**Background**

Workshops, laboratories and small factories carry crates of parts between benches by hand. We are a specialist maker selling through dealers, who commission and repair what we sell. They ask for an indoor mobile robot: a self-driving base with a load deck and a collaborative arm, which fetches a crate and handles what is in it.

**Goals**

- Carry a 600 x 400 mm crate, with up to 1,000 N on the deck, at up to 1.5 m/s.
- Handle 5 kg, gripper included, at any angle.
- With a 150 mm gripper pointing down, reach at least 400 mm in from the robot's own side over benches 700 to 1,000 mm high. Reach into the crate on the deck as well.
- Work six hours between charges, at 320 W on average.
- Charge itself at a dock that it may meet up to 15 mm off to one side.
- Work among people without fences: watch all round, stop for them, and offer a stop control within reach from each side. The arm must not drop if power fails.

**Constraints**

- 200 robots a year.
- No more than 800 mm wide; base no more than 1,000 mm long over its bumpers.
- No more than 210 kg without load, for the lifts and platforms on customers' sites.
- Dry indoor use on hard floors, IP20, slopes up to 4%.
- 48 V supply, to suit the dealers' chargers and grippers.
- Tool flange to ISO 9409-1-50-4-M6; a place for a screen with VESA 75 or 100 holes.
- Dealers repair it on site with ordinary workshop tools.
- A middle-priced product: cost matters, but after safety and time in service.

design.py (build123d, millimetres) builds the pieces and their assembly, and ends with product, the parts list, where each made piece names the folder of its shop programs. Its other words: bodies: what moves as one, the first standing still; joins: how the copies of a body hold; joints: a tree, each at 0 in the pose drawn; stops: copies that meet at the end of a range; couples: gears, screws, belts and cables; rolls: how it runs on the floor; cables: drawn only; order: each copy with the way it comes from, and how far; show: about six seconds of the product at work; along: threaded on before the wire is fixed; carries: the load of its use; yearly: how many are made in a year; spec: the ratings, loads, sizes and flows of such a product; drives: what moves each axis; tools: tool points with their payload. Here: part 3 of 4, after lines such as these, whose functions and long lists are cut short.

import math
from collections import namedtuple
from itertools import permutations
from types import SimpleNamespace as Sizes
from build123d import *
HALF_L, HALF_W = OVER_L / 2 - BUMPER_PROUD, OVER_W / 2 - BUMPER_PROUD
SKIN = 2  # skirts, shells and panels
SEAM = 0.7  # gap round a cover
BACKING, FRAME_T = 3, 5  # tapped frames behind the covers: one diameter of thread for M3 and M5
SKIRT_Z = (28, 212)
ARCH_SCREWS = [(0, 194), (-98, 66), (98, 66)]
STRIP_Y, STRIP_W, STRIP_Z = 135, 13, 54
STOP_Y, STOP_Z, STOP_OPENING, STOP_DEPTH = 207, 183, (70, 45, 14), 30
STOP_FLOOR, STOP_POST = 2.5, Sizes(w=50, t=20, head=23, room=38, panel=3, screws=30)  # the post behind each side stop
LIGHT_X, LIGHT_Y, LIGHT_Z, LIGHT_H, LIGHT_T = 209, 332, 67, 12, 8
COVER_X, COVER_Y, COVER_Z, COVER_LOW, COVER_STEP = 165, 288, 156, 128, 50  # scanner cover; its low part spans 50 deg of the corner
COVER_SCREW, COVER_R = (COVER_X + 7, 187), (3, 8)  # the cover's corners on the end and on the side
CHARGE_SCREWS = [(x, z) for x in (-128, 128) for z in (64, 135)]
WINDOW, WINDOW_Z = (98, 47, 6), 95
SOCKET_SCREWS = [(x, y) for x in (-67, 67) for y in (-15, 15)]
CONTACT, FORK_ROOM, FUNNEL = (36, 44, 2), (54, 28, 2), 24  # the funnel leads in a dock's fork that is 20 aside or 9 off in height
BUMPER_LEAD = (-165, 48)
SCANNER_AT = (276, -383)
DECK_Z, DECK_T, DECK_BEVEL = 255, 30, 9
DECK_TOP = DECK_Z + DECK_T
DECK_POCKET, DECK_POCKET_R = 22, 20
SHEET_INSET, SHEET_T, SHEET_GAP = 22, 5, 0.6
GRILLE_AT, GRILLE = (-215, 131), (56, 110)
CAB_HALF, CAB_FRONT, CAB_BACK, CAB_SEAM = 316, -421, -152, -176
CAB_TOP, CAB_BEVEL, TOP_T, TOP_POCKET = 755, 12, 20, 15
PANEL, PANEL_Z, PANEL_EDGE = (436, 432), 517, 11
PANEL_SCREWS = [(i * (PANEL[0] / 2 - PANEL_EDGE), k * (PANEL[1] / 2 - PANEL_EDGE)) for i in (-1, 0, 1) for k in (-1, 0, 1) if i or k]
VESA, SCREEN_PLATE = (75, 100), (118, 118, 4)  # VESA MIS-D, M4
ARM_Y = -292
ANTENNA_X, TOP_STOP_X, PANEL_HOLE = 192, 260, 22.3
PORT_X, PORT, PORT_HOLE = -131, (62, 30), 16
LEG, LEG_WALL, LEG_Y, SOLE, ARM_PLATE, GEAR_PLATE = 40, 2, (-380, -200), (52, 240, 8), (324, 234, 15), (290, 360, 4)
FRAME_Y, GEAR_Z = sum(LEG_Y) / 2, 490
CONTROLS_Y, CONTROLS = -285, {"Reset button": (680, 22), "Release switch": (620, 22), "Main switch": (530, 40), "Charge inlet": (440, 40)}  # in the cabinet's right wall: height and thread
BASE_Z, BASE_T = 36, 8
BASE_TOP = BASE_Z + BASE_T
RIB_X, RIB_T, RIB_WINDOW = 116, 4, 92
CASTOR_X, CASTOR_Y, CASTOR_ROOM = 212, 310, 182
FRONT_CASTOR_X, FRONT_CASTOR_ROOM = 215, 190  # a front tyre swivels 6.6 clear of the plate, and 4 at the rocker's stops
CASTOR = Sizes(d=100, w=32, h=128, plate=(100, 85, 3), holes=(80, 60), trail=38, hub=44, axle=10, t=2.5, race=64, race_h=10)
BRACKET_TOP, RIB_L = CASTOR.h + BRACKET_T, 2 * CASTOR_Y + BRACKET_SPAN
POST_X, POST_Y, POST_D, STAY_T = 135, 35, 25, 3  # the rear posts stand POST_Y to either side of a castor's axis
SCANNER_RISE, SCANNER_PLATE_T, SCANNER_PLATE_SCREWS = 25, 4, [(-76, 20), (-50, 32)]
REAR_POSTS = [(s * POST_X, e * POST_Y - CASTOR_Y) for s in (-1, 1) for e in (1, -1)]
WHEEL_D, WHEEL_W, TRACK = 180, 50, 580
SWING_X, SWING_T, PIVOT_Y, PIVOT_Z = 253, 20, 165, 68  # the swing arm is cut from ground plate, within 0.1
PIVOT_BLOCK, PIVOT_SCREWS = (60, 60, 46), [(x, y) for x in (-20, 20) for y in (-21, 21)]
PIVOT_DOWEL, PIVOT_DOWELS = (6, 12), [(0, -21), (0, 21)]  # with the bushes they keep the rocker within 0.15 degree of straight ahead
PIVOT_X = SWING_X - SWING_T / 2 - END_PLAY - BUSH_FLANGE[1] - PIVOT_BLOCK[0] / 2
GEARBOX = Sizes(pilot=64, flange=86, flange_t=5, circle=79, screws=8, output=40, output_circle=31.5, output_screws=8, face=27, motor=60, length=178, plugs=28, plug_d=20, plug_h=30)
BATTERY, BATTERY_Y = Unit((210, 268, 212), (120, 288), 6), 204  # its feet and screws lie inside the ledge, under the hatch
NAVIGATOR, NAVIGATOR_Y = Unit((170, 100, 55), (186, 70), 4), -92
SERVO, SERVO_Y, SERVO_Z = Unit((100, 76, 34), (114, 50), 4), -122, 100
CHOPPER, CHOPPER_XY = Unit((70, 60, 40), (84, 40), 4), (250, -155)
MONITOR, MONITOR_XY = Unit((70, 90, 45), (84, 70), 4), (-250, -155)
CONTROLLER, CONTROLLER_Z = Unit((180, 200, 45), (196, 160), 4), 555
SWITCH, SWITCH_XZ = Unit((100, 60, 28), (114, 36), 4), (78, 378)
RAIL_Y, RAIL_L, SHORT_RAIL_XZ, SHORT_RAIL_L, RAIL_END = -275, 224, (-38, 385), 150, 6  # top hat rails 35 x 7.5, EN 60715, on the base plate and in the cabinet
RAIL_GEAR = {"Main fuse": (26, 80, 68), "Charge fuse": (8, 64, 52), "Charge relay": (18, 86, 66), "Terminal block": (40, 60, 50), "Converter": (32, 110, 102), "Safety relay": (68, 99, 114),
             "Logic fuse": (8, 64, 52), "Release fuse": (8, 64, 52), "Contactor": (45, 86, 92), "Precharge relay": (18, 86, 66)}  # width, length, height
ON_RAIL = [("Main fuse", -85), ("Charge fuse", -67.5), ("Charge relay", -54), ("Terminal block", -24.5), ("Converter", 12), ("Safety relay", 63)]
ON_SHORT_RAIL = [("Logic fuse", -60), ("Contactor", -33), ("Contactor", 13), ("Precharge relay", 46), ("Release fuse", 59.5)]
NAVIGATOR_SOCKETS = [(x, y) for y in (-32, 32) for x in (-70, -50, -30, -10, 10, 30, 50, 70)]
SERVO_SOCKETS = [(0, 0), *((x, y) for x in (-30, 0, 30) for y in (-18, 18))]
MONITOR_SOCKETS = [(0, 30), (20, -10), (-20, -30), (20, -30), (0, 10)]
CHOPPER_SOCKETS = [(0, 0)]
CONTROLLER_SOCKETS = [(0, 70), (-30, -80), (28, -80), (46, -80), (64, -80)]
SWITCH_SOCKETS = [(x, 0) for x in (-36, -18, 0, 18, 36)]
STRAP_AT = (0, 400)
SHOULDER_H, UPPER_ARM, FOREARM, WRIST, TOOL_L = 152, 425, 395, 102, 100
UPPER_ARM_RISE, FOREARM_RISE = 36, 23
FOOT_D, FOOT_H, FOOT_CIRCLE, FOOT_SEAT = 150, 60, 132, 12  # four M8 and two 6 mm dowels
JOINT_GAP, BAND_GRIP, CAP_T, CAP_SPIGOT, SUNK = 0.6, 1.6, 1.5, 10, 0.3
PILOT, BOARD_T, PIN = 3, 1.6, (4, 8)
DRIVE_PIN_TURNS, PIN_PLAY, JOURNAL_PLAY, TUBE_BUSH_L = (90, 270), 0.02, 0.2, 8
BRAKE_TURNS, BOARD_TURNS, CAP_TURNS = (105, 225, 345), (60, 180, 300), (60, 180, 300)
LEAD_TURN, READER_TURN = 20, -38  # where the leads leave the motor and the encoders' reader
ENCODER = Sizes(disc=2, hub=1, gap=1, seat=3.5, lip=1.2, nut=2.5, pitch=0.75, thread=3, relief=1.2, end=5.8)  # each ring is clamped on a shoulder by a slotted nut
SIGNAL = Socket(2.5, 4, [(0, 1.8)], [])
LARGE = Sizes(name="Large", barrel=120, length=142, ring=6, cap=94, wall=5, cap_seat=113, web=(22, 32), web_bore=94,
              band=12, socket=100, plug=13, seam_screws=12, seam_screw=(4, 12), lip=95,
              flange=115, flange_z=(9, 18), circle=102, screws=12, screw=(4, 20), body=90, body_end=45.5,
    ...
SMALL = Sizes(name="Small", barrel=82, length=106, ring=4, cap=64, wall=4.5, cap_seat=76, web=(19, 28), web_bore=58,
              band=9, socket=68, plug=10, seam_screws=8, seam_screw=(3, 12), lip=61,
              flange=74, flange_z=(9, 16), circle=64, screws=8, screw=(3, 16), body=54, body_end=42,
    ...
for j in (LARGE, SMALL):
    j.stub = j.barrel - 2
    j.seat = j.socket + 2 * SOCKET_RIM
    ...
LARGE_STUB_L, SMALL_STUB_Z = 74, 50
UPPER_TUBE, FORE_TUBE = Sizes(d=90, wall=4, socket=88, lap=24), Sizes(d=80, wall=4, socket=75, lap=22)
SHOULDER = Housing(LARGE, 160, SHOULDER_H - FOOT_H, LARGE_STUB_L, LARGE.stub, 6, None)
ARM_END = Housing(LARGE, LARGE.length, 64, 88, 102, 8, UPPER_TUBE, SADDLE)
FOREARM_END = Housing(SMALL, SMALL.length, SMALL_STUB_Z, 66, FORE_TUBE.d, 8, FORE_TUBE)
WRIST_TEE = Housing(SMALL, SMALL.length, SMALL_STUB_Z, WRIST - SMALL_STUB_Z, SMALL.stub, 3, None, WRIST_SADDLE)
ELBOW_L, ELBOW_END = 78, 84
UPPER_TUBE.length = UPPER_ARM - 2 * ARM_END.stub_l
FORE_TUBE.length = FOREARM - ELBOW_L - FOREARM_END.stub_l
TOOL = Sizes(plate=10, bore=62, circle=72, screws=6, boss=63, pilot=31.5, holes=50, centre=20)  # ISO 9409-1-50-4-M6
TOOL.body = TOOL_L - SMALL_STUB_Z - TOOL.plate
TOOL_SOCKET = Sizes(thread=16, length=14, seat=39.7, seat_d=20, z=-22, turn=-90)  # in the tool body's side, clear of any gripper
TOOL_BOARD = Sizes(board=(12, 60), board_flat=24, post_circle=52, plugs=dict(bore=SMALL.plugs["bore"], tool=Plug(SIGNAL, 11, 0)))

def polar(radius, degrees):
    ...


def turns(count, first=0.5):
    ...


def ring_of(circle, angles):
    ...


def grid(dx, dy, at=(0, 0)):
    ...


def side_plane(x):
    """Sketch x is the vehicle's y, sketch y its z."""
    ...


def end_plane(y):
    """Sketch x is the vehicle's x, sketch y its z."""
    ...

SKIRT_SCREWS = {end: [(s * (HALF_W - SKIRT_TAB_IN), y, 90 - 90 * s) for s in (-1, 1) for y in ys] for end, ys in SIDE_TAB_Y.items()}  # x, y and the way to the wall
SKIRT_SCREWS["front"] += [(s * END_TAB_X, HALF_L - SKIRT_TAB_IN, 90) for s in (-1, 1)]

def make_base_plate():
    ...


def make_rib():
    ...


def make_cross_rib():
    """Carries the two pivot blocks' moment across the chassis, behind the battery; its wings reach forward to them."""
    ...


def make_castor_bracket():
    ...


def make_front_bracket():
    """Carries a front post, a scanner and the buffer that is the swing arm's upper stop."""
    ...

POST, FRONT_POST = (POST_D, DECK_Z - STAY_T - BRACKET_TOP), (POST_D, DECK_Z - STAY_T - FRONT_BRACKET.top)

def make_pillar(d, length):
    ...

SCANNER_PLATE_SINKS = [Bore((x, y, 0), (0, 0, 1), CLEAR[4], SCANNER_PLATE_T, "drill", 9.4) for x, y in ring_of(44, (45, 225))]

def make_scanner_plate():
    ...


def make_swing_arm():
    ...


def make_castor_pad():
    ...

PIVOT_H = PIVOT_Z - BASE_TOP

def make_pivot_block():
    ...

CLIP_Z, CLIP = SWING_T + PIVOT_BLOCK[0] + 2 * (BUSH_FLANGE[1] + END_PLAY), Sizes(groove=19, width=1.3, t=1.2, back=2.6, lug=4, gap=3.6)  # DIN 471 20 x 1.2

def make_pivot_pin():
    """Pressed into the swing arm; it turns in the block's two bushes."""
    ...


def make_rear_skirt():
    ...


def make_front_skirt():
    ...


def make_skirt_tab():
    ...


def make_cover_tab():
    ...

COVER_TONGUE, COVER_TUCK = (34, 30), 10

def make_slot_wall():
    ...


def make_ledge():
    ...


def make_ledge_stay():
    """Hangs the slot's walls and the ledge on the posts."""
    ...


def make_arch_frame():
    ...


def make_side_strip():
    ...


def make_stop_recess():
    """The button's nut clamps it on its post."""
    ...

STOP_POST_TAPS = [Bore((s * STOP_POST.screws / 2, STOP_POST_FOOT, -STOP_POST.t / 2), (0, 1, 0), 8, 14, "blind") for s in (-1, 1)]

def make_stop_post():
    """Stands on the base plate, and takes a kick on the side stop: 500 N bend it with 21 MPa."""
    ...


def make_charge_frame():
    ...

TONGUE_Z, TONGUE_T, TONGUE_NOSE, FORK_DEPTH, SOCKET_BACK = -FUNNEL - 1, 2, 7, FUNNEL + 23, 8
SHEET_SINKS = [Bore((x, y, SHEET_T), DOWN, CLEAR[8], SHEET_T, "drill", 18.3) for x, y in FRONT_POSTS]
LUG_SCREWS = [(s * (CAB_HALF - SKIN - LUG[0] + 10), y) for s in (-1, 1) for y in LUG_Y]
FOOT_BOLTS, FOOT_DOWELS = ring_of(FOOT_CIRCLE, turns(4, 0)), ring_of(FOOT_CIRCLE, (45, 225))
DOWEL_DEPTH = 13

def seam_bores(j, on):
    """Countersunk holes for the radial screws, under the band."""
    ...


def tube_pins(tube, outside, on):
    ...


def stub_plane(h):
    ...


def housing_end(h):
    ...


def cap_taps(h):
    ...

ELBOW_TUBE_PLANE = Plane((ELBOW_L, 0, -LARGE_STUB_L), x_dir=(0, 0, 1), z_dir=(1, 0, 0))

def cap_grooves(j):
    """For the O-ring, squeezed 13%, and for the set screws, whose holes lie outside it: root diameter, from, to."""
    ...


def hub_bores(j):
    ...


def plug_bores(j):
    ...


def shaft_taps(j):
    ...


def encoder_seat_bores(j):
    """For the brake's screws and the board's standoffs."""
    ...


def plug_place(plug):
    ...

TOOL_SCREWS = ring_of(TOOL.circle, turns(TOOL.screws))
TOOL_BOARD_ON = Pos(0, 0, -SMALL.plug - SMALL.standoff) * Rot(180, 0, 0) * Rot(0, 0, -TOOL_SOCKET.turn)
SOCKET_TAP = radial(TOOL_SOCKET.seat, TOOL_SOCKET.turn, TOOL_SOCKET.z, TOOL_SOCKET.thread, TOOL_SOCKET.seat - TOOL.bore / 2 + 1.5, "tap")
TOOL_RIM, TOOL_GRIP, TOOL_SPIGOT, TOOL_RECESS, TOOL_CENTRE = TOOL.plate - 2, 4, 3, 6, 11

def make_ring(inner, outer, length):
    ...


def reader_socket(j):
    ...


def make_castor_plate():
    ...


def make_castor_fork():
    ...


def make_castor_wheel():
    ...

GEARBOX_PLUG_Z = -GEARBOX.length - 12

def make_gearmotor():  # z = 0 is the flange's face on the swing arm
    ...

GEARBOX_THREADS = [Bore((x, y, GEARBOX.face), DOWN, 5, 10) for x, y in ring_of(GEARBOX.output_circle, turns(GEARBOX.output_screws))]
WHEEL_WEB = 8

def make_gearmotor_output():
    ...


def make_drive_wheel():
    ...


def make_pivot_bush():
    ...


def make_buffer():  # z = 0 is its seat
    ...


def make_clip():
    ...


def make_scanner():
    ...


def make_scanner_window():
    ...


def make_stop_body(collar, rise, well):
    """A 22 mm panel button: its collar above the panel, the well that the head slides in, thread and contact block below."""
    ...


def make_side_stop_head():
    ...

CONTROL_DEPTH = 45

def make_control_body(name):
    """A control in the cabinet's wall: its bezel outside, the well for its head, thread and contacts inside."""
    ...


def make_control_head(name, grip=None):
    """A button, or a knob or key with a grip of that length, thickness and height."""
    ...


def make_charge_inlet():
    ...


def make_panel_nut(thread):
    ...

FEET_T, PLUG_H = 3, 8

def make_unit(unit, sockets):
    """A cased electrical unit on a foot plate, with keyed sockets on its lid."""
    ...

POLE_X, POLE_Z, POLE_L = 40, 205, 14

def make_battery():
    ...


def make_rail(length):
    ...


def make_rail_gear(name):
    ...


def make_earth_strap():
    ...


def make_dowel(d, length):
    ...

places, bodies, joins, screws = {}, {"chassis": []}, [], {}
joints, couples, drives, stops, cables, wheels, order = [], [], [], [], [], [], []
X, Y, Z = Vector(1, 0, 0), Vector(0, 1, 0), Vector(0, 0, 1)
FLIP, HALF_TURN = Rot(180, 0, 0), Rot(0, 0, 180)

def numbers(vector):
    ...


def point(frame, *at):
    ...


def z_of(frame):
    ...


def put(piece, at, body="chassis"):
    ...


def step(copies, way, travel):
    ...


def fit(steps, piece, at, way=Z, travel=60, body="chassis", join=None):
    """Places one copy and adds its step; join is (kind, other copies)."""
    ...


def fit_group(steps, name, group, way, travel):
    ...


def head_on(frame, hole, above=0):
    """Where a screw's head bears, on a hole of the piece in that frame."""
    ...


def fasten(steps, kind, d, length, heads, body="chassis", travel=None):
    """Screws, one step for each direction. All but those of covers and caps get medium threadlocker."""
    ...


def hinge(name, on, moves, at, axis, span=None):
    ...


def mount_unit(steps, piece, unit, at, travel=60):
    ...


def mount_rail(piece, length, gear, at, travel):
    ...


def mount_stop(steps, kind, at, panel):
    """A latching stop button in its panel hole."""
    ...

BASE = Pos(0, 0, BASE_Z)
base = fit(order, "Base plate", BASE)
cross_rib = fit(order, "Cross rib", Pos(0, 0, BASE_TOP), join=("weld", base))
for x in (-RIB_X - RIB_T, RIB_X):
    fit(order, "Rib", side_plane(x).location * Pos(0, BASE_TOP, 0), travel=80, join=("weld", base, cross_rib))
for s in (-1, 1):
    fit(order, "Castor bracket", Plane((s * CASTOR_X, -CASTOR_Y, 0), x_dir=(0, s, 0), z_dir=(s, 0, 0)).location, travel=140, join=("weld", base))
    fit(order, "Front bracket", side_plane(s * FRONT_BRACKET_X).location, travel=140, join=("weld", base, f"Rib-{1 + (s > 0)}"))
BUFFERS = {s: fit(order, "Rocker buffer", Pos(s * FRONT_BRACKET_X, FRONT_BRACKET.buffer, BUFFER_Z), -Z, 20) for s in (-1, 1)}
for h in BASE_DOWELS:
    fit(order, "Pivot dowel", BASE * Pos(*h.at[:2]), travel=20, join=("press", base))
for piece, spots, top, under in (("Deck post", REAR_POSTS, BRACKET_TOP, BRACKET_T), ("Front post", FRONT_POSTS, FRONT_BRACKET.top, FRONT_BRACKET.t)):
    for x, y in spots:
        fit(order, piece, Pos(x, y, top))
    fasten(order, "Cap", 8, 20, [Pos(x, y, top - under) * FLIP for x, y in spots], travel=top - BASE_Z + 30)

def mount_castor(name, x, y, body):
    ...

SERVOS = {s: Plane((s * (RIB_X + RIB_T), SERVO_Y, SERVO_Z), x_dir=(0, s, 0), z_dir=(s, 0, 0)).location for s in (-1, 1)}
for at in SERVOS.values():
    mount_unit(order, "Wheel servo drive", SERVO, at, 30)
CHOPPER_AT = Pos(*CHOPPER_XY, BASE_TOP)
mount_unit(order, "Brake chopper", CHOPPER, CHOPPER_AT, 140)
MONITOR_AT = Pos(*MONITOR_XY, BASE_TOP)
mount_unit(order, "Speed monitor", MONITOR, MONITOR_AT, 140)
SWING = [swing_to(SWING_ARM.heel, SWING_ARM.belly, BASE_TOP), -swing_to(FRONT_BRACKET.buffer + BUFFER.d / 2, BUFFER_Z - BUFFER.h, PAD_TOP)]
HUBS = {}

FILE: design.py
for s, side in ((-1, "left"), (1, "right")):
    swing, wheel, out, unit, bearing = f"{side} swing arm", f"{side} wheel", X * s, [], []
    plate = side_plane(s * SWING_X - SWING_T / 2).location * Pos(0, WHEEL_D / 2, 0)
    hub = HUBS[s] = Plane((s * (SWING_X - SWING_T / 2), 0, WHEEL_D / 2), x_dir=(0, s, 0), z_dir=out).location
    pin = Plane((s * (SWING_X + SWING_T / 2), PIVOT_Y, PIVOT_Z), x_dir=(0, s, 0), z_dir=-out).location
    arm = fit(unit, "Swing arm", plate, body=swing)
    pad = fit(unit, "Castor pad", Pos(s * FRONT_CASTOR_X, CASTOR_Y, CASTOR.h) * Rot(0, 0, 90 - 90 * s), -Z, 20, swing, ("weld", arm))
    fit(unit, "Pivot pin", pin, out, 100, swing, ("press", arm))
    block = Pos(s * PIVOT_X, PIVOT_Y, BASE_TOP)
    housing = fit(bearing, "Pivot block", block)
    for e in (-1, 1):
        at = block * Plane((e * PIVOT_BLOCK[0] / 2, 0, PIVOT_H), z_dir=X * e).location
        fit(bearing, "Pivot bush", at, X * e, 20, join=("press", housing))
    fit_group(unit, f"{side} pivot", bearing, -out, 80)
    unit.append({"put": [put("Pivot clip", pin * Pos(0, 0, CLIP_Z), swing)], "in_place": "opened"})
    motor = [put("Wheel gearmotor", hub, swing), put("Wheel gearmotor output", hub, wheel)]
    unit.append(step(motor, -out, 40))
    fasten(unit, "Cap", 4, 20, [hub * Pos(x, y, -GEARBOX.flange_t) * FLIP for x, y in ring_of(GEARBOX.circle, turns(GEARBOX.screws))], swing)
    tyre = fit(unit, "Drive wheel", hub, out, 20, wheel)
    fasten(unit, "Cap", 5, 16, [head_on(hub, h, WHEEL_WEB) for h in GEARBOX_THREADS], wheel)
    order += [{"group": f"{side} drive", "steps": unit}, {"put": [f"@{side} drive"], "path": [numbers(Z * (PIVOT_DOWEL[1] - BASE_T + 0.5)), numbers(out * 300)]}]
    fasten(order, "Cap", 8, 20, [block * Pos(x, y, -BASE_T) * FLIP for x, y in PIVOT_SCREWS])
    hinge(swing, "chassis", swing, point(pin, 0, 0, SWING_T), X, SWING)  # wheel and castor follow dips and humps
    hinge(wheel, swing, wheel, hub.position, -X)
    mount_castor(f"front {side} castor", s * FRONT_CASTOR_X, CASTOR_Y, swing)
    mount_castor(f"rear {side} castor", s * CASTOR_X, -CASTOR_Y, "chassis")
    stops += [{"joint": swing, "at": SWING[0], "between": [arm, base]}, {"joint": swing, "at": SWING[1], "between": [pad, BUFFERS[s]]}]
    drives.append({"joint": wheel, "by": motor, "rated": 24, "peak": 50, "speed": 960, "brake": True})  # 1.27 N m x 20 x 0.95; the motor's 3200 rpm give 1.5 m/s
    wheels.append([wheel, tyre])

NAVIGATOR_AT = Pos(0, NAVIGATOR_Y, BASE_TOP)
mount_unit(order, "Navigation controller", NAVIGATOR, NAVIGATOR_AT, 140)
mount_rail("Top hat rail", RAIL_L, ON_RAIL, Pos(0, RAIL_Y, BASE_TOP), 140)
fit(order, "Earth strap", BASE * Pos(*STRAP_AT), -Z, 20)  # trails on the floor, from a bare spot of the chassis
fasten(order, "Cap", 5, 10, [BASE * Pos(*STRAP_AT, -2) * FLIP])

ENDS = {"rear": Location(), "front": HALF_TURN}
for end, turn in ENDS.items():
    at, group = turn * Pos(*SCANNER_AT, BRACKET_TOP + SCANNER_RISE), []
    if end == "rear":
        order.append(step([put("Scanner spacer", at * Pos(x, y, -SCANNER_RISE)) for x, y in SCANNER_PLATE_SCREWS], Z, 20))
    fit(group, "Scanner plate", at)
    group.append(step([put(piece, at * Pos(0, 0, SCANNER_PLATE_T)) for piece in ("Laser scanner", "Laser scanner window")], Z, 20))
    fasten(group, "Countersunk", 4, 10, [head_on(at, h, -0.22) for h in SCANNER_PLATE_SINKS])
    fit_group(order, f"{end} scanner", group, Z, 40)
    fasten(order, "Cap", 5, 10 + SCANNER_RISE * (end == "rear"), [at * Pos(x, y, SCANNER_PLATE_T) for x, y in SCANNER_PLATE_SCREWS])

STOP_AT, WALLS = {}, {s: Plane((s * HALF_W, 0, 0), x_dir=(0, s, 0), z_dir=(s, 0, 0)).location for s in (-1, 1)}
for s, side in ((-1, "left"), (1, "right")):
    recess, group = WALLS[s] * Pos(s * STOP_Y, STOP_Z, -SKIN - SEAM), []
    STOP_AT[s] = recess * Pos(0, 0, -STOP_DEPTH)
    post = STOP_AT[s] * Pos(0, 0, -STOP_FLOOR)
    fit(group, "Stop post", post)
    fit(group, "Stop recess", recess, X * s, 20)
    mount_stop(group, "Side", STOP_AT[s], STOP_FLOOR + STOP_POST.panel)
    fit_group(order, f"{side} stop post", group, X * s, 90)
    fasten(order, "Cap", 8, 20, [head_on(post, h, BASE_T) for h in STOP_POST_TAPS])

# ---------------------------------------------------------------- ledge: TIG stitch welds; the deck clamps its stays on the posts
slot = []
ledge = fit(slot, "Ledge", Pos(0, 0, SKIRT_Z[1] - SKIN))
slot_walls = [fit(slot, "Slot wall", turn * Pos(0, 0, SKIRT_Z[1]), join=("weld", ledge)) for turn in ENDS.values()]
for s in (-1, 1):
    fit(slot, "Ledge stay", Pos(s * POST_X, 0, DECK_Z - STAY_T), travel=20, join=("weld", *slot_walls))
fit_group(order, "ledge", slot, Z, 130)

# ---------------------------------------------------------------- deck and cabinet
top_side = []
deck = fit(top_side, "Deck", Pos(0, 0, DECK_Z))
SPEAKER_AT = Pos(*GRILLE_AT, DECK_Z + DECK_POCKET)
fit(top_side, "Speaker", SPEAKER_AT, -Z, 30, join=("glue", deck))
SHEET_AT = Pos(0, 0, DECK_TOP - SHEET_T)
fit(top_side, "Deck grille", SHEET_AT * Pos(*GRILLE_AT), join=("glue", deck))
fit_group(order, "deck", top_side, Z, 40)

frame = []
ARM_PLATE_AT = Pos(0, ARM_Y, CAB_TOP - TOP_T - ARM_PLATE[2])
arm_plate = fit(frame, "Arm plate", ARM_PLATE_AT)
legs = {(s, y): fit(frame, "Cabinet leg", Pos(s * POST_X, y, DECK_TOP + SOLE[2]), -Z, 20, join=("weld", arm_plate)) for s in (-1, 1) for y in LEG_Y}
for s in (-1, 1):
    fit(frame, "Sole", Pos(s * POST_X, FRAME_Y, DECK_TOP), -Z, 20, join=("weld", *(legs[s, y] for y in LEG_Y)))
GEAR_AT = end_plane(LEG_Y[1] - LEG / 2).location
fit(frame, "Gear plate", GEAR_AT * Pos(0, GEAR_Z, 0), -Y, 20, join=("weld", legs[-1, LEG_Y[1]], legs[1, LEG_Y[1]]))
frame[-1] = {"put": frame[-1]["put"], "path": [[0, -20, 0], [330, 0, 0]]}
fit_group(order, "cabinet frame", frame, Z, 40)
fasten(order, "Cap", 8, 55, [Pos(x, y, DECK_TOP + SOLE[2]) for x, y in REAR_POSTS])
CONTROLLER_AT, SWITCH_AT = GEAR_AT * Pos(0, CONTROLLER_Z, GEAR_PLATE[2]), GEAR_AT * Pos(*SWITCH_XZ, GEAR_PLATE[2]) * Rot(0, 0, 90)
mount_unit(order, "Arm controller", CONTROLLER, CONTROLLER_AT, 220)
mount_unit(order, "Network switch", SWITCH, SWITCH_AT, 220)
mount_rail("Short rail", SHORT_RAIL_L, ON_SHORT_RAIL, GEAR_AT * Pos(*SHORT_RAIL_XZ, GEAR_PLATE[2]), 220)

case = []
shell = fit(case, "Cabinet shell", Pos(0, 0, DECK_TOP))
fit(case, "Panel frame", end_plane(CAB_FRONT + SKIN + FRAME_T).location * Pos(0, PANEL_Z, 0), Y, 260, join=("weld", shell))
for x, y in LUG_SCREWS:
    fit(case, "Cabinet lug", Pos(x, y, DECK_TOP) * Rot(0, 0, 180 * (x < 0)), -Z, 20, join=("weld", shell))  # welded on top only, so that it lies flat on the deck
fit(case, "Cabinet back", Pos(0, 0, DECK_TOP), Y, 40, join=("weld", shell))
CONTROL_AT = {name: side_plane(CAB_HALF).location * Pos(CONTROLS_Y, z, 0) for name, (z, _) in CONTROLS.items()}
for name, at in CONTROL_AT.items():
    moving = [] if name == "Charge inlet" else [put(f"{name} head", at, name.lower())]
    case.append(step([put(name, at), *moving], X, CONTROL_DEPTH + 5))
    fit(case, "Panel nut" if CONTROLS[name][1] == 22 else "Large panel nut", at * Pos(0, 0, -SKIN), -X, CONTROL_DEPTH)
joints.append({"name": "reset button", "type": "slide", "on": "chassis", "moves": "reset button", "at": numbers(CONTROL_AT["Reset button"].position), "axis": numbers(-X), "range": [0, 4]})
hinge("release switch", "chassis", "release switch", CONTROL_AT["Release switch"].position, X, [-45, 45])
hinge("main switch", "chassis", "main switch", CONTROL_AT["Main switch"].position, X, [0, 90])
fit_group(order, "cabinet shell", case, Z, 470)
fasten(order, "Cap", 5, 10, [Pos(x, y, DECK_TOP + BACKING) for x, y in LUG_SCREWS])

lid, TOP_AT = [], Pos(0, ARM_Y, CAB_TOP)
cabinet_top = fit(lid, "Cabinet top", TOP_AT * Pos(0, 0, -TOP_T))
fit(lid, "Port lid", TOP_AT * Pos(PORT_X, 0, -SKIN), join=("glue", cabinet_top))
for s in (-1, 1):
    at = TOP_AT * Pos(s * ANTENNA_X, 0, 0)
    lid.append(step([put("Antenna base", at), put("Antenna dome", at)], Z, 30))
    fit(lid, "Panel nut", at * Pos(0, 0, TOP_POCKET - TOP_T), -Z, 30)
    mount_stop(lid, "Top", TOP_AT * Pos(s * TOP_STOP_X, 0, 0), TOP_T - TOP_POCKET)
for x, y in FOOT_DOWELS:
    fit(lid, "Foot dowel", TOP_AT * Pos(x, y, -DOWEL_DEPTH), join=("press", cabinet_top))
fit_group(order, "cabinet top", lid, Z, 50)
fit(order, "Arm foot", TOP_AT, travel=20)
fasten(order, "Cap", 8, 45, [TOP_AT * Pos(x, y, FOOT_SEAT) for x, y in FOOT_BOLTS])

# ---------------------------------------------------------------- arm: each joint's frame, and that of the socket which takes its output
S1 = TOP_AT * Pos(0, 0, FOOT_H)
F1 = S1 * HALF_TURN
S2 = F1 * stub_plane(SHOULDER).location
F2 = S2 * Rot(0, 0, UPPER_ARM_RISE - 90)
F3 = F2 * Pos(UPPER_ARM, 0, 0) * HALF_TURN
S3 = F3 * Rot(0, 0, -UPPER_ARM_RISE - FOREARM_RISE)
F4 = S3 * Pos(FOREARM, 0, SMALL_STUB_Z - LARGE_STUB_L) * Rot(0, 180, 0)
S4 = F4 * Rot(0, 0, -90 - FOREARM_RISE)
S5 = F5 = S4 * stub_plane(WRIST_TEE).location.inverse()
S6 = F6 = S5 * stub_plane(WRIST_TEE).location.inverse()
TOOL_AT = S6 * Pos(0, 0, -TOOL.body) * FLIP

# housing and its frame, the socket's frame, the links that carry the two, the range about the pose, and the turn of the cap's pry notch
# These are the joints' own limits; the controller also keeps the links off each other and off the cabinet
Joint = namedtuple("Joint", "name housing frame socket holder output span notch")
LEAN, FOLD, DROP = 90 - UPPER_ARM_RISE, 180 - UPPER_ARM_RISE - FOREARM_RISE, 90 + FOREARM_RISE
J1, J2, J3, J4, J5, J6 = AXES = [
    Joint("J1", SHOULDER, F1, S1, "shoulder", "chassis", [-175, 175], 225),
    Joint("J2", ARM_END, F2, S2, "upper arm", "shoulder", [LEAN - 175, LEAN + 175], 180),
    Joint("J3", ARM_END, F3, S3, "upper arm", "forearm", [-FOLD - 160, 160 - FOLD], 0),
    Joint("J4", FOREARM_END, F4, S4, "forearm", "wrist 1", [DROP - 175, DROP + 175], 135),
    Joint("J5", WRIST_TEE, F5, S5, "wrist 1", "wrist 2", [-175, 175], 45),
    Joint("J6", WRIST_TEE, F6, S6, "wrist 2", "tool flange", [-175, 175], 270)]


def mount_board(steps, piece, b, at, standoff, body, travel):
    posts = ring_of(b.post_circle, BOARD_TURNS)
    steps.append(step([put(f"Standoff M3x{standoff}", at * Pos(x, y, -standoff), body) for x, y in posts], z_of(at), 10))
    fit(steps, piece, at, z_of(at), travel, body)
    fasten(steps, "Cap", 3, 5, [at * Pos(x, y, BOARD_T) for x, y in posts], body)


def build_joint(steps, a, housing):
    """Motor, gear, seal and output from the seam's side; brake, encoders and board from the cap's. Screws and nuts take it apart again."""
    j, at, rotor, back = a.housing.joint, a.frame, f"{a.name} rotor", z_of(a.frame)
    size, motor, gear, output = j.name, [], [], []
    sleeve = fit(motor, f"{size} motor sleeve", at, body=a.holder)
    rings = [put(f"{size} bearing outer ring", at * Pos(0, 0, j.bearing_z[0]), a.holder), put(f"{size} bearing inner ring", at * Pos(0, 0, j.bearing_z[0]), rotor)]
    stator = [put(f"{size} stator", at, a.holder), put(f"{size} windings", at, a.holder)]
    motor += [step(rings, -back, 80), step(stator, -back, 70)]
    joins.extend([[rings[0], sleeve, "glue"], [stator[0], sleeve, "glue"]])  # retaining compound holds the thin outer ring, which a press fit would pinch
    fit_group(steps, f"{a.name} motor", motor, -back, 100)

    reducer = [put(f"{size} reducer housing", at, a.holder), put(f"{size} reducer output", a.socket, a.output), put(f"{size} reducer input", at, rotor)]
    gear.append({"put": reducer})
    shaft = fit(gear, f"{size} motor shaft", at, back, 15, rotor, ("glue", rings[1]))  # low-strength retaining compound, which a puller parts
    seat = j.input / 2 - 0.5 + 4
    fasten(gear, "Set", j.set_screw, 4, [head_on(at, h, seat - j.hub / 2) for h in shaft_taps(j)], rotor)
    magnets = fit(gear, f"{size} rotor", at, back, 60, rotor, ("glue", shaft))
    for x, y in ring_of(j.pin_circle, DRIVE_PIN_TURNS):
        fit(gear, f"{size} drive pin", a.socket * Pos(x, y, -PILOT - j.drive_pin[1] / 2), -back, 12, a.output, ("press", reducer[1]))
    fit_group(steps, f"{a.name} gear", gear, -back, 120)
    fasten(steps, "Cap", *j.screw, [at * Pos(x, y, j.flange_z[0]) * FLIP for x, y in ring_of(j.circle, turns(j.screws))], a.holder)
    fit(steps, f"{size} joint seal", at, -back, 10, a.holder, ("press", housing))

    flange = fit(output, "Tool body" if a is J6 else f"{size} output flange", a.socket, body=a.output)
    fit(output, f"{size} cable bush", a.socket * Pos(0, 0, -j.plug) * FLIP, -back, 12, a.output, ("glue", flange))
    if a is not J6:
        pin = head_on(a.socket, plug_bores(j)[-1], -PIN[1] / 2)
        fit(output, "Locating pin", pin, z_of(pin), 10, a.output, ("press", flange))
    fit_group(steps, f"{a.name} output", output, -back, 20)
    fasten(steps, "Cap", *j.output_screw, [head_on(a.socket, h, -h.depth) for h in hub_bores(j)[1]], a.output)
    # The tube is bonded in place, true to the motor shaft: until it has set, a split setting sleeve stands where the bush goes.
    tube = fit(steps, f"{size} output tube", a.socket, back, a.housing.length + j.plug, a.output, ("glue", flange))
    fit(steps, f"{size} tube bush", at * Pos(0, 0, j.shaft_end - TUBE_BUSH_L), back, 60, rotor, ("press", shaft))
    fit(steps, f"{size} cable bush", a.socket * Pos(0, 0, j.tube_z[1]), back, 50, a.output, ("glue", tube))

    steps.append(step([put(f"{size} brake", at, a.holder), put(f"{size} brake disc", at, rotor)], back, 70))
    fit(steps, f"{size} encoder seat", at, back, 55, a.holder)
    fasten(steps, "Cap", *j.brake_screw, [head_on(at, h) for h in encoder_seat_bores(j)[0]], a.holder)
    clamp = ENCODER.disc + ENCODER.hub
    fit(steps, f"{size} motor encoder ring", at * Pos(0, 0, j.ring_z["motor"] + clamp) * FLIP, back, 55, rotor)
    fit(steps, f"{size} motor ring nut", at * Pos(0, 0, j.ring_z["motor"] + clamp), back, 55, rotor)
    fit(steps, f"{size} encoder reader", at, back, 50, a.holder)
    fit(steps, f"{size} output encoder ring", a.socket * Pos(0, 0, j.ring_z["output"]), back, 45, a.output)
    fit(steps, f"{size} output ring nut", a.socket * Pos(0, 0, j.ring_z["output"] + clamp), back, 45, a.output)
    mount_board(steps, f"{size} drive board", j, at * Pos(0, 0, j.board_z), j.standoff, a.holder, 45)

    carried = a in (J1, J2)  # the housing turns, and the output stands on the link before
    hinge(a.name, *((a.output, a.holder) if carried else (a.holder, a.output)), at.position, back, a.span)
    hinge(rotor, a.holder, rotor, at.position, back)
    couples.append({"follows": rotor, "drive": a.name, "ratio": 100 if carried else -100, "between": [reducer[2], reducer[1]], "unit": True})
    # Through a gear that is two thirds efficient the motors give 140 N m at 17 A and 200 at 24 A, or 14 at 2.9 A and 36 at 7.3 A; the reducers bear means of 140 and 14, and peaks of 204 and 36.
    # With 5 kg at full reach J2 holds 122 N m; with that load's centre 100 off the flange J2 holds 128, and J4 13. A thermistor guards each winding.
    rated, peak = (140, 200) if j is LARGE else (14, 36)
    drives.append({"joint": a.name, "by": [stator[0], magnets], "rated": rated, "peak": peak, "speed": 180, "brake": True})


def close_seam(a):
    """The radial screws that hold a joint's output flange in its socket, and the band over them. They are tightened crosswise, the M4 to 3 N m."""
    j = a.housing.joint
    fasten(order, "Countersunk", *j.seam_screw, [head_on(a.socket, h, -SUNK - 0.03) for h in seam_bores(j, Plane.XY)], a.output)
    order.append({"put": [put(f"{j.name} seam band", a.socket, a.output)], "in_place": "opened"})  # it waits on the link, and is rolled over the screws


def pin_tube(steps, tube, outside, socket, frame, link, body):
    for h in tube_pins(tube, outside, socket):
        at = head_on(frame, h, -PIN[1] - 0.3 - (outside - tube.socket > 10) * 2.5)
        fit(steps, "Tube pin", at, z_of(at), 14, body, ("press", link))  # driven in with the wet epoxy, and touched up with paint


link = []
build_joint(link, J1, fit(link, "Shoulder housing", F1, body="shoulder"))
fit_group(order, "shoulder", link, Z, 30)
close_seam(J1)

link = []
tube_at = F2 * stub_plane(ARM_END).location
upper_tube = fit(link, "Upper arm tube", tube_at, body="upper arm")
ends = [fit(link, "Upper arm housing", a.frame, -a.frame.x_axis.direction, 40, "upper arm", ("glue", upper_tube)) for a in (J2, J3)]
for a, housing in zip((J2, J3), ends):
    pin_tube(link, UPPER_TUBE, ARM_END.stub, stub_plane(ARM_END), a.frame, housing, "upper arm")
for a, housing in zip((J2, J3), ends):
    build_joint(link, a, housing)
fit_group(order, "upper arm", link, z_of(F2), 30)
close_seam(J2)

link = []
tube_at = S3 * ELBOW_TUBE_PLANE.location
fore_tube = fit(link, "Forearm tube", tube_at, body="forearm")
elbow = fit(link, "Elbow", S3, -z_of(tube_at), 40, "forearm", ("glue", fore_tube))
housing = fit(link, "Forearm housing", F4, z_of(tube_at), 40, "forearm", ("glue", fore_tube))
pin_tube(link, FORE_TUBE, ELBOW_END + 0.6, ELBOW_TUBE_PLANE, S3, elbow, "forearm")
pin_tube(link, FORE_TUBE, FOREARM_END.stub, stub_plane(FOREARM_END), F4, housing, "forearm")
build_joint(link, J4, housing)
fit_group(order, "forearm", link, -z_of(F3), 30)
close_seam(J3)

for before, a in ((J4, J5), (J5, J6)):
    link = []
    build_joint(link, a, fit(link, "Wrist housing", a.frame, body=a.holder))
    fit_group(order, a.holder, link, -z_of(before.frame), 30)
    close_seam(before)

TOOL_BOARD_AT, TOOL_SOCKET_AT = S6 * TOOL_BOARD_ON, head_on(S6, SOCKET_TAP)
mount_board(order, "Tool board", TOOL_BOARD, TOOL_BOARD_AT, SMALL.standoff, "tool flange", 30)
fit(order, "Tool socket", TOOL_SOCKET_AT, z_of(TOOL_SOCKET_AT), 20, "tool flange")
fit(order, "Tool plate", TOOL_AT, z_of(TOOL_AT), 30, "tool flange")
fasten(order, "Cap", 3, 10, [TOOL_AT * Pos(x, y, TOOL_GRIP) for x, y in TOOL_SCREWS], "tool flange")

for a in AXES:
    j, cap, end = a.housing.joint, [], a.frame * Pos(0, 0, housing_end(a.housing))
    ring = fit(cap, f"{j.name} cap ring", end * Rot(0, 0, a.notch), body=a.holder)
    fit(cap, f"{j.name} cap", end * Pos(0, 0, j.ring - CAP_T), z_of(end), 10, a.holder, ("glue", ring))
    cap.append({"put": [put(f"{j.name} O-ring", end * Pos(0, 0, sum(cap_grooves(j)[0][1:]) / 2), a.holder)], "in_place": "opened"})
    fit_group(order, f"{a.name} cap", cap, z_of(end), 25)
    fasten(order, "Set", 3, 4, [head_on(a.frame, h, (cap_grooves(j)[1][0] - j.barrel) / 2 + 4) for h in cap_taps(a.housing)], a.holder)

# ---------------------------------------------------------------- skirt: TIG stitch welds, ground flush outside; it goes on after the arm, so it comes off before it
ARCHES = {-1: side_plane(SKIN - HALF_W).location, 1: side_plane(HALF_W - SKIN - BACKING).location}
TAB = end_plane(SKIN + BACKING - HALF_L).location * Pos(*COVER_SCREW)
for end, turn in ENDS.items():
    out, skirt = turn.y_axis.direction * -1, []
    half = fit(skirt, f"{end} skirt".capitalize(), turn)
    for x, y, way in SKIRT_SCREWS[end]:
        fit(skirt, "Skirt tab", Pos(x, y, BASE_TOP) * Rot(0, 0, way), Vector(polar(-1, way)), 20, join=("weld", half))
    fit(skirt, "Cover tab", turn * TAB, -out, 20, join=("weld", half))
    if end == "rear":
        fit(skirt, "Charge frame", end_plane(SKIN + FRAME_T - HALF_L).location, Y, 20, join=("weld", half))
        for s, wall in WALLS.items():
            arch_frame = fit(skirt, "Arch frame", ARCHES[s], X * -s, 20, join=("weld", half))
            fit(skirt, "Side strip", wall * Pos(s * STRIP_Y, (STRIP_Z + SKIRT_Z[1]) / 2, -SKIN), X * s, 10, join=("glue", arch_frame))
    fit(skirt, f"{end} bumper edge".capitalize(), turn, out, 620 if end == "rear" else 330, join=("glue", half))  # on its own adhesive tape
    corner_cover = []
    cover = fit(corner_cover, "Scanner cover", turn)
    at = turn * side_plane(HALF_W - 2 * SKIN).location * Pos(COVER_TUCK - COVER_Y - COVER_TONGUE[0] / 2, COVER_SCREW[1], 0)
    fit(corner_cover, "Cover tongue", at, -z_of(at), 10, join=("weld", cover))
    skirt += [{"group": f"{half} cover", "steps": corner_cover}, {"put": [f"@{half} cover"], "path": [numbers(out * (COVER_TUCK + 4)), numbers((out + turn.x_axis.direction) * 40)]}]
    fasten(skirt, "Button", 3, 5, [turn * TAB * Pos(0, 0, BACKING + SKIN)])
    for s, hand in ((1, Pos(0, 0, LIGHT_Z)), (-1, Pos(0, 0, LIGHT_Z + LIGHT_H) * Rot(0, 180, 0))):
        light = []
        guide = fit(light, "Light guide", turn * hand, join=("glue", half))
        corner = out + turn.x_axis.direction * s
        fit(light, "Light strip", turn * hand, -corner, 10, join=("glue", guide))
        fit_group(skirt, guide.lower(), light, corner, 40)
    fit_group(order, f"{end} skirt", skirt, out, 620 if end == "rear" else 330)
    fasten(order, "Cap", 5, 16, [BASE * Pos(x, y, 0) * FLIP for x, y, _ in SKIRT_SCREWS[end]])

# ---------------------------------------------------------------- service covers
for s in (-1, 1):
    at = side_plane(-HALF_W if s < 0 else HALF_W - SKIN).location
    fit(order, "Wheel cover", at, X * s, 20)
    fasten(order, "Button", 3, 5, [Plane((s * HALF_W, y, z), z_dir=X * s).location for y, z in ARCH_SCREWS])

FACE, charge = end_plane(SKIN - HALF_L).location, []
SOCKET_AT = FACE * Pos(0, WINDOW_Z, 0)
socket = fit(charge, "Charge socket", SOCKET_AT)
CONTACTS = [SOCKET_AT * Rot(0, 0, a) * Pos(0, -TONGUE_T / 2, TONGUE_Z) * Rot(90, 0, 0) for a in (0, 180)]
for at in CONTACTS:
    fit(charge, "Charge contact", at, Y, 40, join=("glue", socket))
for x, y in SOCKET_SCREWS:
    fit(charge, "Insert", SOCKET_AT * Pos(x, y, 0), -Y, 15, join=("press", socket))  # knurled, and melted in with a hot tip
fit(charge, "Charge panel", FACE, -Y, 10)
fasten(charge, "Button", 5, 12, [SOCKET_AT * Pos(x, y, SKIN) for x, y in SOCKET_SCREWS])
fit_group(order, "charging panel", charge, -Y, 80)
fasten(order, "Button", 5, 8, [FACE * Pos(x, z, SKIN) for x, z in CHARGE_SCREWS])

mount_unit(order, "Battery", BATTERY, Pos(0, BATTERY_Y, BASE_TOP), DECK_TOP - BASE_TOP + 5)  # straight down through its hatch
fit(order, "Deck sheet", SHEET_AT, Z, 20)
fasten(order, "Countersunk", 8, 45, [head_on(SHEET_AT, h, (2.24 * 8 - h.sink) / 2) for h in SHEET_SINKS])
PANEL_AT, door = end_plane(CAB_FRONT + SKIN).location * Pos(0, PANEL_Z, 0), []
service_panel = fit(door, "Service panel", PANEL_AT)
fit(door, "Screen plate", PANEL_AT * Pos(0, 0, -SCREEN_PLATE[2]), Y, 10, join=("weld", service_panel))
fit_group(order, "service panel", door, -Y, 20)
fasten(order, "Button", 5, 8, [PANEL_AT * Pos(x, y, SKIN) for x, y in PANEL_SCREWS])


# ================================================================ cables
BEND = 3.15  # diameters


def cable(d, colour, corners, owners=("chassis",), bend=BEND):
    """A cable from corner to corner, bent at so many diameters. owners: the body of each corner; the last holds for the rest."""
    corners = [Vector(c) for c in corners]
    owner = lambda k: owners[min(k, len(owners) - 1)]
    ways = [(b - a).normalized() for a, b in zip(corners, corners[1:])]
    marks = [(owner(0), corners[0], ways[0])]
    for k, (a, b) in enumerate(zip(ways, ways[1:]), 1):
        back = bend * d * math.tan(math.radians(a.get_angle(b)) / 2)
        marks += [(owner(k), corners[k] - a * back, a), (owner(k), corners[k] + b * back, b)]
    marks.append((owner(len(ways)), corners[-1], ways[-1]))
    marks = [m for m, after in zip(marks, marks[1:]) if (after[1] - m[1]).length > 0.5] + marks[-1:]
    cables.append({"d": d, "finish": f"{colour} plastic", "through": [[body, [round(v, 2) for v in at], numbers(way)] for body, at, way in marks]})


def terminal(name, dx, dy, copy=0):
    _, length, height = RAIL_GEAR[name]
    return point(places[name][copy], dx, dy, height * (1 if abs(dy) < length / 2 - 14 else 0.7))


def plug(frame, unit, socket):
    return point(frame, *socket, unit.size[2] + PLUG_H)

def above(at, z):
    return [at, Vector(at.X, at.Y, z)]


def hop(d, colour, start, end, z):
    """Up from one terminal, across at one height, and down to another."""
    cable(d, colour, [*above(start, z), *reversed(above(end, z))])


def navigator(k):
    return plug(NAVIGATOR_AT, NAVIGATOR, NAVIGATOR_SOCKETS[k])


POLE_Y = BATTERY_Y - BATTERY.size[1] / 2 - POLE_L
for x, colour, end in ((-POLE_X, "red", terminal("Main fuse", 0, 30)), (POLE_X, "black", terminal("Terminal block", -2, 23))):
    cable(6, colour, [(x, POLE_Y, POLE_Z), (x, 0, POLE_Z), *reversed(above(end, POLE_Z))])
cable(3, "green", [(10, POLE_Y + POLE_L, POLE_Z - 15), *reversed(above(navigator(12), POLE_Z - 15))])
hop(4, "red", terminal("Main fuse", 0, 0), terminal("Charge fuse", 0, 25), 145)
hop(4, "red", terminal("Charge fuse", 0, -25), terminal("Charge relay", 0, 10), 162)
hop(3, "grey", terminal("Charge relay", 0, 36), navigator(3), 125)
hop(3, "black", terminal("Terminal block", 15, -23), terminal("Converter", -10, 8), 160)
hop(3, "blue", terminal("Converter", 8, -6), terminal("Safety relay", -28, 18), 172)
hop(4, "blue", terminal("Converter", 0, 48), navigator(6), 150)
hop(3, "yellow", terminal("Safety relay", 26, 42), navigator(15), 140)
hop(9, "orange", plug(CHOPPER_AT, CHOPPER, CHOPPER_SOCKETS[0]), terminal("Terminal block", 14, 23), 204)
for at, colour, end in zip(CONTACTS, ("black", "red"), (terminal("Terminal block", 0, -23), terminal("Charge relay", 0, -36))):
    tag = point(at, 10, -CONTACT[1], CONTACT[2] / 2)
    cable(4, colour, [tag, tag + Y * 20, (tag.X, tag.Y + 20, 135), *reversed(above(end, 135))])

left_speed, right_speed, safe_bus, *field_sets = (plug(MONITOR_AT, MONITOR, at) for at in MONITOR_SOCKETS)
hop(5, "yellow", safe_bus, terminal("Safety relay", -22, 42), 166)
for s, side in ((-1, "left"), (1, "right")):
    supply, bus, speed, torque_off, logic, power, encoder = sorted((plug(SERVOS[s], SERVO, at) for at in SERVO_SOCKETS), key=lambda p: (round(p.Y), p.Z))
    for d, colour, start, reach, z, end in ((8, "orange", supply, 38, 194, terminal("Terminal block", s * 10, 8)), (4, "green", bus, 16, 181, navigator(1 if s < 0 else 5)),
                                            (4, "yellow", torque_off, 22, 186, terminal("Safety relay", s * 20, 2)), (3, "blue", logic, 12, 170, terminal("Converter", s * 8, 30)),
                                            (5, "green", speed, 34, *((140, left_speed) if s < 0 else (247, right_speed)))):
        cable(d, colour, [start, *above(start + X * s * reach, z), *reversed(above(end, z))])
    for d, colour, start, reach, z, e, bend in ((10, "orange", power, 52, 190, -1, 5), (5, "green", encoder, 20, 168, 1, BEND)):
        tail = point(HUBS[s], e * GEARBOX.plugs / 2, GEARBOX.plug_h, GEARBOX_PLUG_Z)
        cable(d, colour, [start, *above(start + X * s * reach, z), *reversed(above(tail, z))], ["chassis"] * 3 + [f"{side} swing arm"], bend)
    back = point(STOP_AT[s], 0, 0, -45)
    cable(4, "yellow", [back, (s * 215, STOP_Y, STOP_Z), (s * 215, 160, 222), (s * 215, -205, 222), *reversed(above(terminal("Safety relay", 9 + s * 5, 42), 222))])

for k, (end, turn) in enumerate(ENDS.items()):
    s, (x, z) = (1, -1)[k], BUMPER_LEAD
    way = [point(turn, x, *at) for at in ((2 * SKIN - HALF_L, z), (-417, z), (-417, 198), (-300, 198), (-215, 232))] + [(-x, -215, 232)] * k
    cable(3, "yellow", [*way, *reversed(above(terminal("Safety relay", -8 * s, 28), 232))])
    for side, colour, target, height in ((1, "green", navigator((7, 8)[k]), 213), (-1, "yellow", terminal("Safety relay", 8 * s, 14), 241), (0, "yellow", field_sets[k], (247, 204)[k])):
        start = point(turn * Pos(*SCANNER_AT, 186 + 8 * side) * Rot(0, 0, 135), 29, 0, 0)
        knee = point(turn * Pos(*SCANNER_AT, 186 + 8 * side) * Rot(0, 0, 135), 100 - 20 * side, 0, 0)
        cable(4, colour, [start, knee, (knee.X, knee.Y + s * 55, height), (knee.X, target.Y + 48, height), *reversed(above(target, height))])
    for side in (-1, 1):
        y, x, z = LIGHT_T + 1 - HALF_L, side * (RIB_X - 5), LIGHT_Z + LIGHT_H / 2
        target = navigator(((2, 4), (14, 10))[k][side > 0])
        cable(3, "white", [point(turn, side * (LIGHT_X + 2), y, z), point(turn, x, y, z), point(turn, x, y, 176), point(turn, x, (-190, -20)[k], 176), *reversed(above(target, 176))])
cable(3, "white", [point(SPEAKER_AT, 0, 0, -5.5), (*GRILLE_AT, 247), *reversed(above(navigator(11), 247))])


def in_front(at, y):
    return [at, Vector(at.X, y, at.Z)]


def jumper(d, colour, start, end, y):
    """Out from one terminal on the gear plate, across in front of the units, and in to another."""
    cable(d, colour, [*in_front(start, y), *reversed(in_front(end, y))])


def riser(d, colour, start, end, y, z=DECK_Z - 8):
    """From a terminal on the base plate through the deck's hatch to one on the gear plate."""
    cable(d, colour, [*above(start, z), (end.X, y, DECK_TOP + 20), *reversed(in_front(end, y))])


def control(name, y=0, z=0):
    return point(CONTROL_AT[name], y, z, -CONTROL_DEPTH)


arm_plug, feed, stop, logic, link_up = (plug(CONTROLLER_AT, CONTROLLER, at) for at in CONTROLLER_SOCKETS)
ports = [plug(SWITCH_AT, SWITCH, at) for at in SWITCH_SOCKETS]
for d, colour, start, end, x, z in ((6, "red", terminal("Main fuse", 0, -33), control("Main switch", 9), 240, 322),
                                    (4, "red", terminal("Charge fuse", 0, -10), control("Charge inlet", 7), 250, 314), (4, "black", terminal("Terminal block", -14, -23), control("Charge inlet", -7), 250, 330),
                                    (3, "yellow", terminal("Safety relay", 28, -12), control("Release switch"), 228, 308), (3, "yellow", terminal("Safety relay", 28, -26), control("Reset button"), 220, 336)):
    cable(d, colour, [*above(start, z), (x, end.Y, z), (x, end.Y, end.Z), end])
switched, first = control("Main switch", -9), terminal("Contactor", 0, 36)
cable(6, "red", [switched, switched - X * 50, (170, -347, 462), (first.X, -347, 462), *reversed(in_front(first, -347))])
jumper(6, "red", terminal("Contactor", -10, -35), terminal("Contactor", 10, -35, 1), -312)
riser(6, "red", terminal("Terminal block", -12, -8), terminal("Contactor", 4, 36, 1), -340)
jumper(3, "red", terminal("Contactor", -14, 40), terminal("Logic fuse", 0, 22), -324)
jumper(3, "red", terminal("Logic fuse", 0, 10), terminal("Release fuse", 0, 10), -328)
fused, key = terminal("Release fuse", 0, -25), control("Release switch", 6)
cable(3, "red", [*in_front(fused, -312), (200, -312, fused.Z), (200, key.Y, key.Z), key])
key = control("Release switch", 0, -6)
cable(3, "black", [*above(terminal("Terminal block", -15, 23), 300), (238, key.Y - 20, 300), (238, key.Y - 20, 580), (250, key.Y, key.Z), key])
riser(3, "red", terminal("Converter", -8, -48), terminal("Logic fuse", 0, -25), -330)
for clamp, end in ((terminal("Contactor", -6, -41, 1), terminal("Precharge relay", 0, -41)), (terminal("Contactor", 12, 41, 1), terminal("Precharge relay", 4, 41))):
    jumper(3, "red", clamp, end, -300)
for k, end in enumerate((terminal("Precharge relay", 0, 0), terminal("Contactor", 14, 0, 1), terminal("Contactor", 14, 0))):
    riser(4, "yellow", terminal("Safety relay", -28, -12 - 14 * k), end, -334)
riser(8, "orange", terminal("Terminal block", 4, -8), feed, -362, 235)
riser(4, "yellow", terminal("Safety relay", -12, -42), stop, -334)
riser(4, "blue", terminal("Converter", 8, -48), logic, -360)
riser(4, "blue", terminal("Converter", 2, -13), ports[0], -276, 270)
riser(4, "green", navigator(0), ports[1], -310, 186)
jumper(4, "green", ports[2], link_up, -318)
for s, port, z in ((-1, ports[4], 440), (1, ports[3], None)):
    down = above(point(TOP_AT, s * ANTENNA_X, 0, -14), z or port.Z)
    cable(3, "black", [*down, *[(port.X, ARM_Y, z)] * bool(z), *reversed(in_front(port, ARM_Y))])
    aside = [(s * 208, -255, level) for level in (692, 336)]
    cable(4, "yellow", [*above(point(TOP_AT, s * TOP_STOP_X, 0, -45), 692), *aside, *reversed(above(terminal("Safety relay", s * 10, -12), 336))])


def board_of(a):
    return a.frame * Pos(0, 0, a.housing.joint.board_z)


def gap_radius(j):
    return (j.sleeve + j.barrel) / 4 - j.wall / 2


def tails(board, plug, d=None):
    """For each core its contact in the socket and, if d is given, the corner past the mated plug at which it turns down over the board's edge."""
    at, s = board * plug_place(plug), plug.socket
    return [[point(at, s.contact, y, BOARD_T + z), *[point(at, s.plug + BEND * (d or 0), y + (z - s.cores[0][1]) / 4, BOARD_T + z)] * bool(d)] for y, z in s.cores]


def on_axis(board, plug):
    return point(board, 0, 0, BOARD_T + sum(z for _, z in plug.socket.cores) / len(plug.socket.cores))


def through_tube(a, name="bore"):
    """From a socket that faces the axis down the output tube; the cores twist between the last two corners."""
    j, board = a.housing.joint, board_of(a)
    return tails(board, j.plugs[name]), [on_axis(board, j.plugs[name]), point(a.frame, 0, 0, j.brake_end - 10), a.frame.position]


def through_stub(a, d):
    """From a board's edge past the motor into the stub."""
    j = a.housing.joint
    return tails(board_of(a), j.plugs["stub"], d), [point(a.frame, gap_radius(j), 0, a.housing.stub_z)]


def arm_lead(d, start, end, owners):
    """Four cores that run side by side through the corners of both halves, and fan out to the two sockets."""
    (first, there), (last, back) = start, end
    line = [sum((t[-1] for t in first), Vector()) / 4, *map(Vector, there + back[::-1]), sum((t[-1] for t in last), Vector()) / 4]
    ways = [(b - a).normalized() for a, b in zip(line, line[1:])]
    up, cores = ways[0].cross(first[2][0] - first[0][0]).normalized(), []
    for u, v in grid(d + 0.1, d + 0.1):
        offset, core = up * u + up.cross(ways[0]) * v, []
        for corner, a, b in zip(line[1:], ways, ways[1:]):
            offset -= a * (offset.dot(a + b) / a.dot(a + b))
            core.append(corner + offset)
        cores.append(core)
    uncrossed = lambda ends, k: min(permutations(ends), key=lambda order: sum((t[-1] - core[k]).length ** 2 for t, core in zip(order, cores)))
    for colour, head, core, tail in zip(("red", "black", "white", "green"), uncrossed(first, 0), cores, uncrossed(last, -1)):
        cable(d, colour, [*head, *core, *reversed(tail)], owners)


# The arm's leads are four loose cores, 14 AWG up to the elbow and 20 AWG beyond; their crimped contacts go through the tubes first, and into their plugs after
from_controller = [[arm_plug + Vector(x, 0, z)] for x, z in grid(5.7, 5.7)], [(0, ARM_Y - 8, arm_plug.Z), (0, ARM_Y - 8, 660), (0, ARM_Y, 700)]
arm_lead(LARGE.core, through_tube(J1), from_controller, ["shoulder"] * 3 + ["chassis"])
arm_lead(LARGE.core, through_tube(J2), through_stub(J1, LARGE.core), ["upper arm"] * 3 + ["shoulder"])
arm_lead(LARGE.core, through_stub(J2, LARGE.core), through_stub(J3, LARGE.core), ["upper arm"])
ends, corners = through_tube(J3, "wrist")
arm_lead(SMALL.core, (ends, [*corners, point(S3, 0, 0, -LARGE_STUB_L)]), through_stub(J4, SMALL.core), ["upper arm"] * 3 + ["forearm"])
for a, after in ((J4, J5), (J5, J6)):
    arm_lead(SMALL.core, through_tube(a), through_stub(after, SMALL.core), [a.holder] * 3 + [a.output])
rescue, key = LARGE.plugs["rescue"], control("Release switch", -6)
under = Vector(-rescue.x, ARM_Y, ARM_PLATE_AT.position.Z - 15)
cable(3, "blue", [*tails(board_of(J1), rescue)[0], point(board_of(J1), rescue.x, 0, BOARD_T + SIGNAL.cores[0][1]), point(F1, rescue.x, 0, LARGE.brake_end - 10), point(F1, rescue.x, 0, 0),
                  under, under + Vector(0, -35, -20), (230, under.Y - 35, under.Z - 20), (240, key.Y, key.Z), key], ["shoulder"] * 3 + ["chassis"])
inlet = TOOL_BOARD.plugs["bore"]
arm_lead(SMALL.core, through_tube(J6), (tails(TOOL_BOARD_AT, inlet), [on_axis(TOOL_BOARD_AT, inlet)]), [J6.holder] * 3 + [J6.output])
cable(3, "grey", [*tails(TOOL_BOARD_AT, TOOL_BOARD.plugs["tool"])[0], point(TOOL_SOCKET_AT, 0, 0, -TOOL_SOCKET.length)], [J6.output])
for a in AXES:
    j, board, notch, back = a.housing.joint, board_of(a), a.frame * Rot(0, 0, LEAD_TURN), z_of(a.frame)
    to_motor = [(d, colour, tail) for d, colour, name in ((j.phases, "orange", "phases"), (1.2, "white", "thermistor")) for tail in tails(board, j.plugs[name], d)]
    for k, (d, colour, tail) in enumerate(to_motor):
        cable(d, colour, [*tail, *(point(notch, r, (k - 1.5) * (j.phases + 0.2), j.lead_z) for r in (gap_radius(j), j.stator[1] / 2 - 2))], [a.holder])
    y = j.plugs["brake"].y
    for d, colour, name, end in ((1.5, "blue", "brake", point(a.frame, math.sqrt(j.brake ** 2 / 4 - y ** 2), y, j.brake_end - 4)), (1.2, "green", "encoder", point(a.frame * reader_socket(j), 2, 0, 1.5))):
        contact, corner = tails(board, j.plugs[name], d)[0]
        cable(d, colour, [contact, corner, corner + back * (end - corner).dot(back), end], [a.holder])


# ================================================================ assembly
def placed(piece, shape):
    return [at * shape for at in places[piece]]


if __name__ == "__main__":
    assembly = Compound(children=[
        *placed("Base plate", make_base_plate()),  # Base plate
        *placed("Rib", make_rib()),  # Rib
        *placed("Cross rib", make_cross_rib()),  # Cross rib
        *placed("Castor bracket", make_castor_bracket()),  # Castor bracket
        *placed("Front bracket", make_front_bracket()),  # Front bracket
        *placed("Rocker buffer", make_buffer()),  # Rocker buffer
        *placed("Pivot dowel", make_dowel(*PIVOT_DOWEL)),  # Pivot dowel
        *placed("Deck post", make_pillar(*POST)),  # Deck post
        *placed("Front post", make_pillar(*FRONT_POST)),  # Front post
        *placed("Castor wheel", make_castor_wheel()),  # Castor wheel
        *placed("Castor plate", make_castor_plate()),  # Castor plate
        *placed("Castor fork", make_castor_fork()),  # Castor fork
        *placed("Wheel servo drive", make_unit(SERVO, SERVO_SOCKETS)),  # Wheel servo drive
        *placed("Brake chopper", make_unit(CHOPPER, CHOPPER_SOCKETS)),  # Brake chopper
        *placed("Speed monitor", make_unit(MONITOR, MONITOR_SOCKETS)),  # Speed monitor
        *placed("Swing arm", make_swing_arm()),  # Swing arm
        *placed("Castor pad", make_castor_pad()),  # Castor pad
        *placed("Pivot bush", make_pivot_bush()),  # Pivot bush
        *placed("Wheel gearmotor", make_gearmotor()),  # Wheel gearmotor
        *placed("Wheel gearmotor output", make_gearmotor_output()),  # Wheel gearmotor output
        *placed("Pivot block", make_pivot_block()),  # Pivot block
        *placed("Pivot pin", make_pivot_pin()),  # Pivot pin
        *placed("Pivot clip", make_clip()),  # Pivot clip
        *placed("Drive wheel", make_drive_wheel()),  # Drive wheel
        *placed("Battery", make_battery()),  # Battery
        *placed("Navigation controller", make_unit(NAVIGATOR, NAVIGATOR_SOCKETS)),  # Navigation controller
        *placed("Top hat rail", make_rail(RAIL_L)),  # Top hat rail
        *placed("Short rail", make_rail(SHORT_RAIL_L)),  # Short rail
        *placed("Main fuse", make_rail_gear("Main fuse")),  # Main fuse
        *placed("Charge fuse", make_rail_gear("Charge fuse")),  # Charge fuse
        *placed("Logic fuse", make_rail_gear("Logic fuse")),  # Logic fuse
        *placed("Release fuse", make_rail_gear("Release fuse")),  # Release fuse
        *placed("Contactor", make_rail_gear("Contactor")),  # Contactor
        *placed("Precharge relay", make_rail_gear("Precharge relay")),  # Precharge relay
        *placed("Charge relay", make_rail_gear("Charge relay")),  # Charge relay
        *placed("Terminal block", make_rail_gear("Terminal block")),  # Terminal block
        *placed("Converter", make_rail_gear("Converter")),  # Converter
        *placed("Safety relay", make_rail_gear("Safety relay")),  # Safety relay
        *placed("Earth strap", make_earth_strap()),  # Earth strap
        *placed("Scanner spacer", make_ring(5.3, 12, SCANNER_RISE)),  # Scanner spacer
        *placed("Scanner plate", make_scanner_plate()),  # Scanner plate
        *placed("Laser scanner", make_scanner()),  # Laser scanner
        *placed("Laser scanner window", make_scanner_window()),  # Laser scanner window
        *placed("Ledge", make_ledge()),  # Ledge
        *placed("Slot wall", make_slot_wall()),  # Slot wall
        *placed("Ledge stay", make_ledge_stay()),  # Ledge stay
        *placed("Rear skirt", make_rear_skirt()),  # Rear skirt
        *placed("Front skirt", make_front_skirt()),  # Front skirt
        *placed("Skirt tab", make_skirt_tab()),  # Skirt tab
        *placed("Arch frame", make_arch_frame()),  # Arch frame
        *placed("Charge frame", make_charge_frame()),  # Charge frame
        *placed("Cover tab", make_cover_tab()),  # Cover tab
        *placed("Stop post", make_stop_post()),  # Stop post
        *placed("Stop recess", make_stop_recess()),  # Stop recess
        *placed("Side stop body", make_stop_body(29.5, 11, 18)),  # Side stop body
        *placed("Side stop head", make_side_stop_head()),  # Side stop head
        *placed("Panel nut", make_panel_nut(22)),  # Panel nut
        *placed("Large panel nut", make_panel_nut(40)),  # Large panel nut
        *placed("Reset button", make_control_body("Reset button")),  # Reset button
        *placed("Reset button head", make_control_head("Reset button")),  # Reset button head
        *placed("Release switch", make_control_body("Release switch")),  # Release switch
        *placed("Release switch head", make_control_head("Release switch", (16, 2.5, 16))),  # Release switch head
        *placed("Main switch", make_control_body("Main switch")),  # Main switch
        *placed("Main switch head", make_control_head("Main switch", (35, 10, 16))),  # Main switch head
        *placed("Charge inlet", make_charge_inlet()),  # Charge inlet
        *placed("Side strip", make_side_strip()),  # Side strip
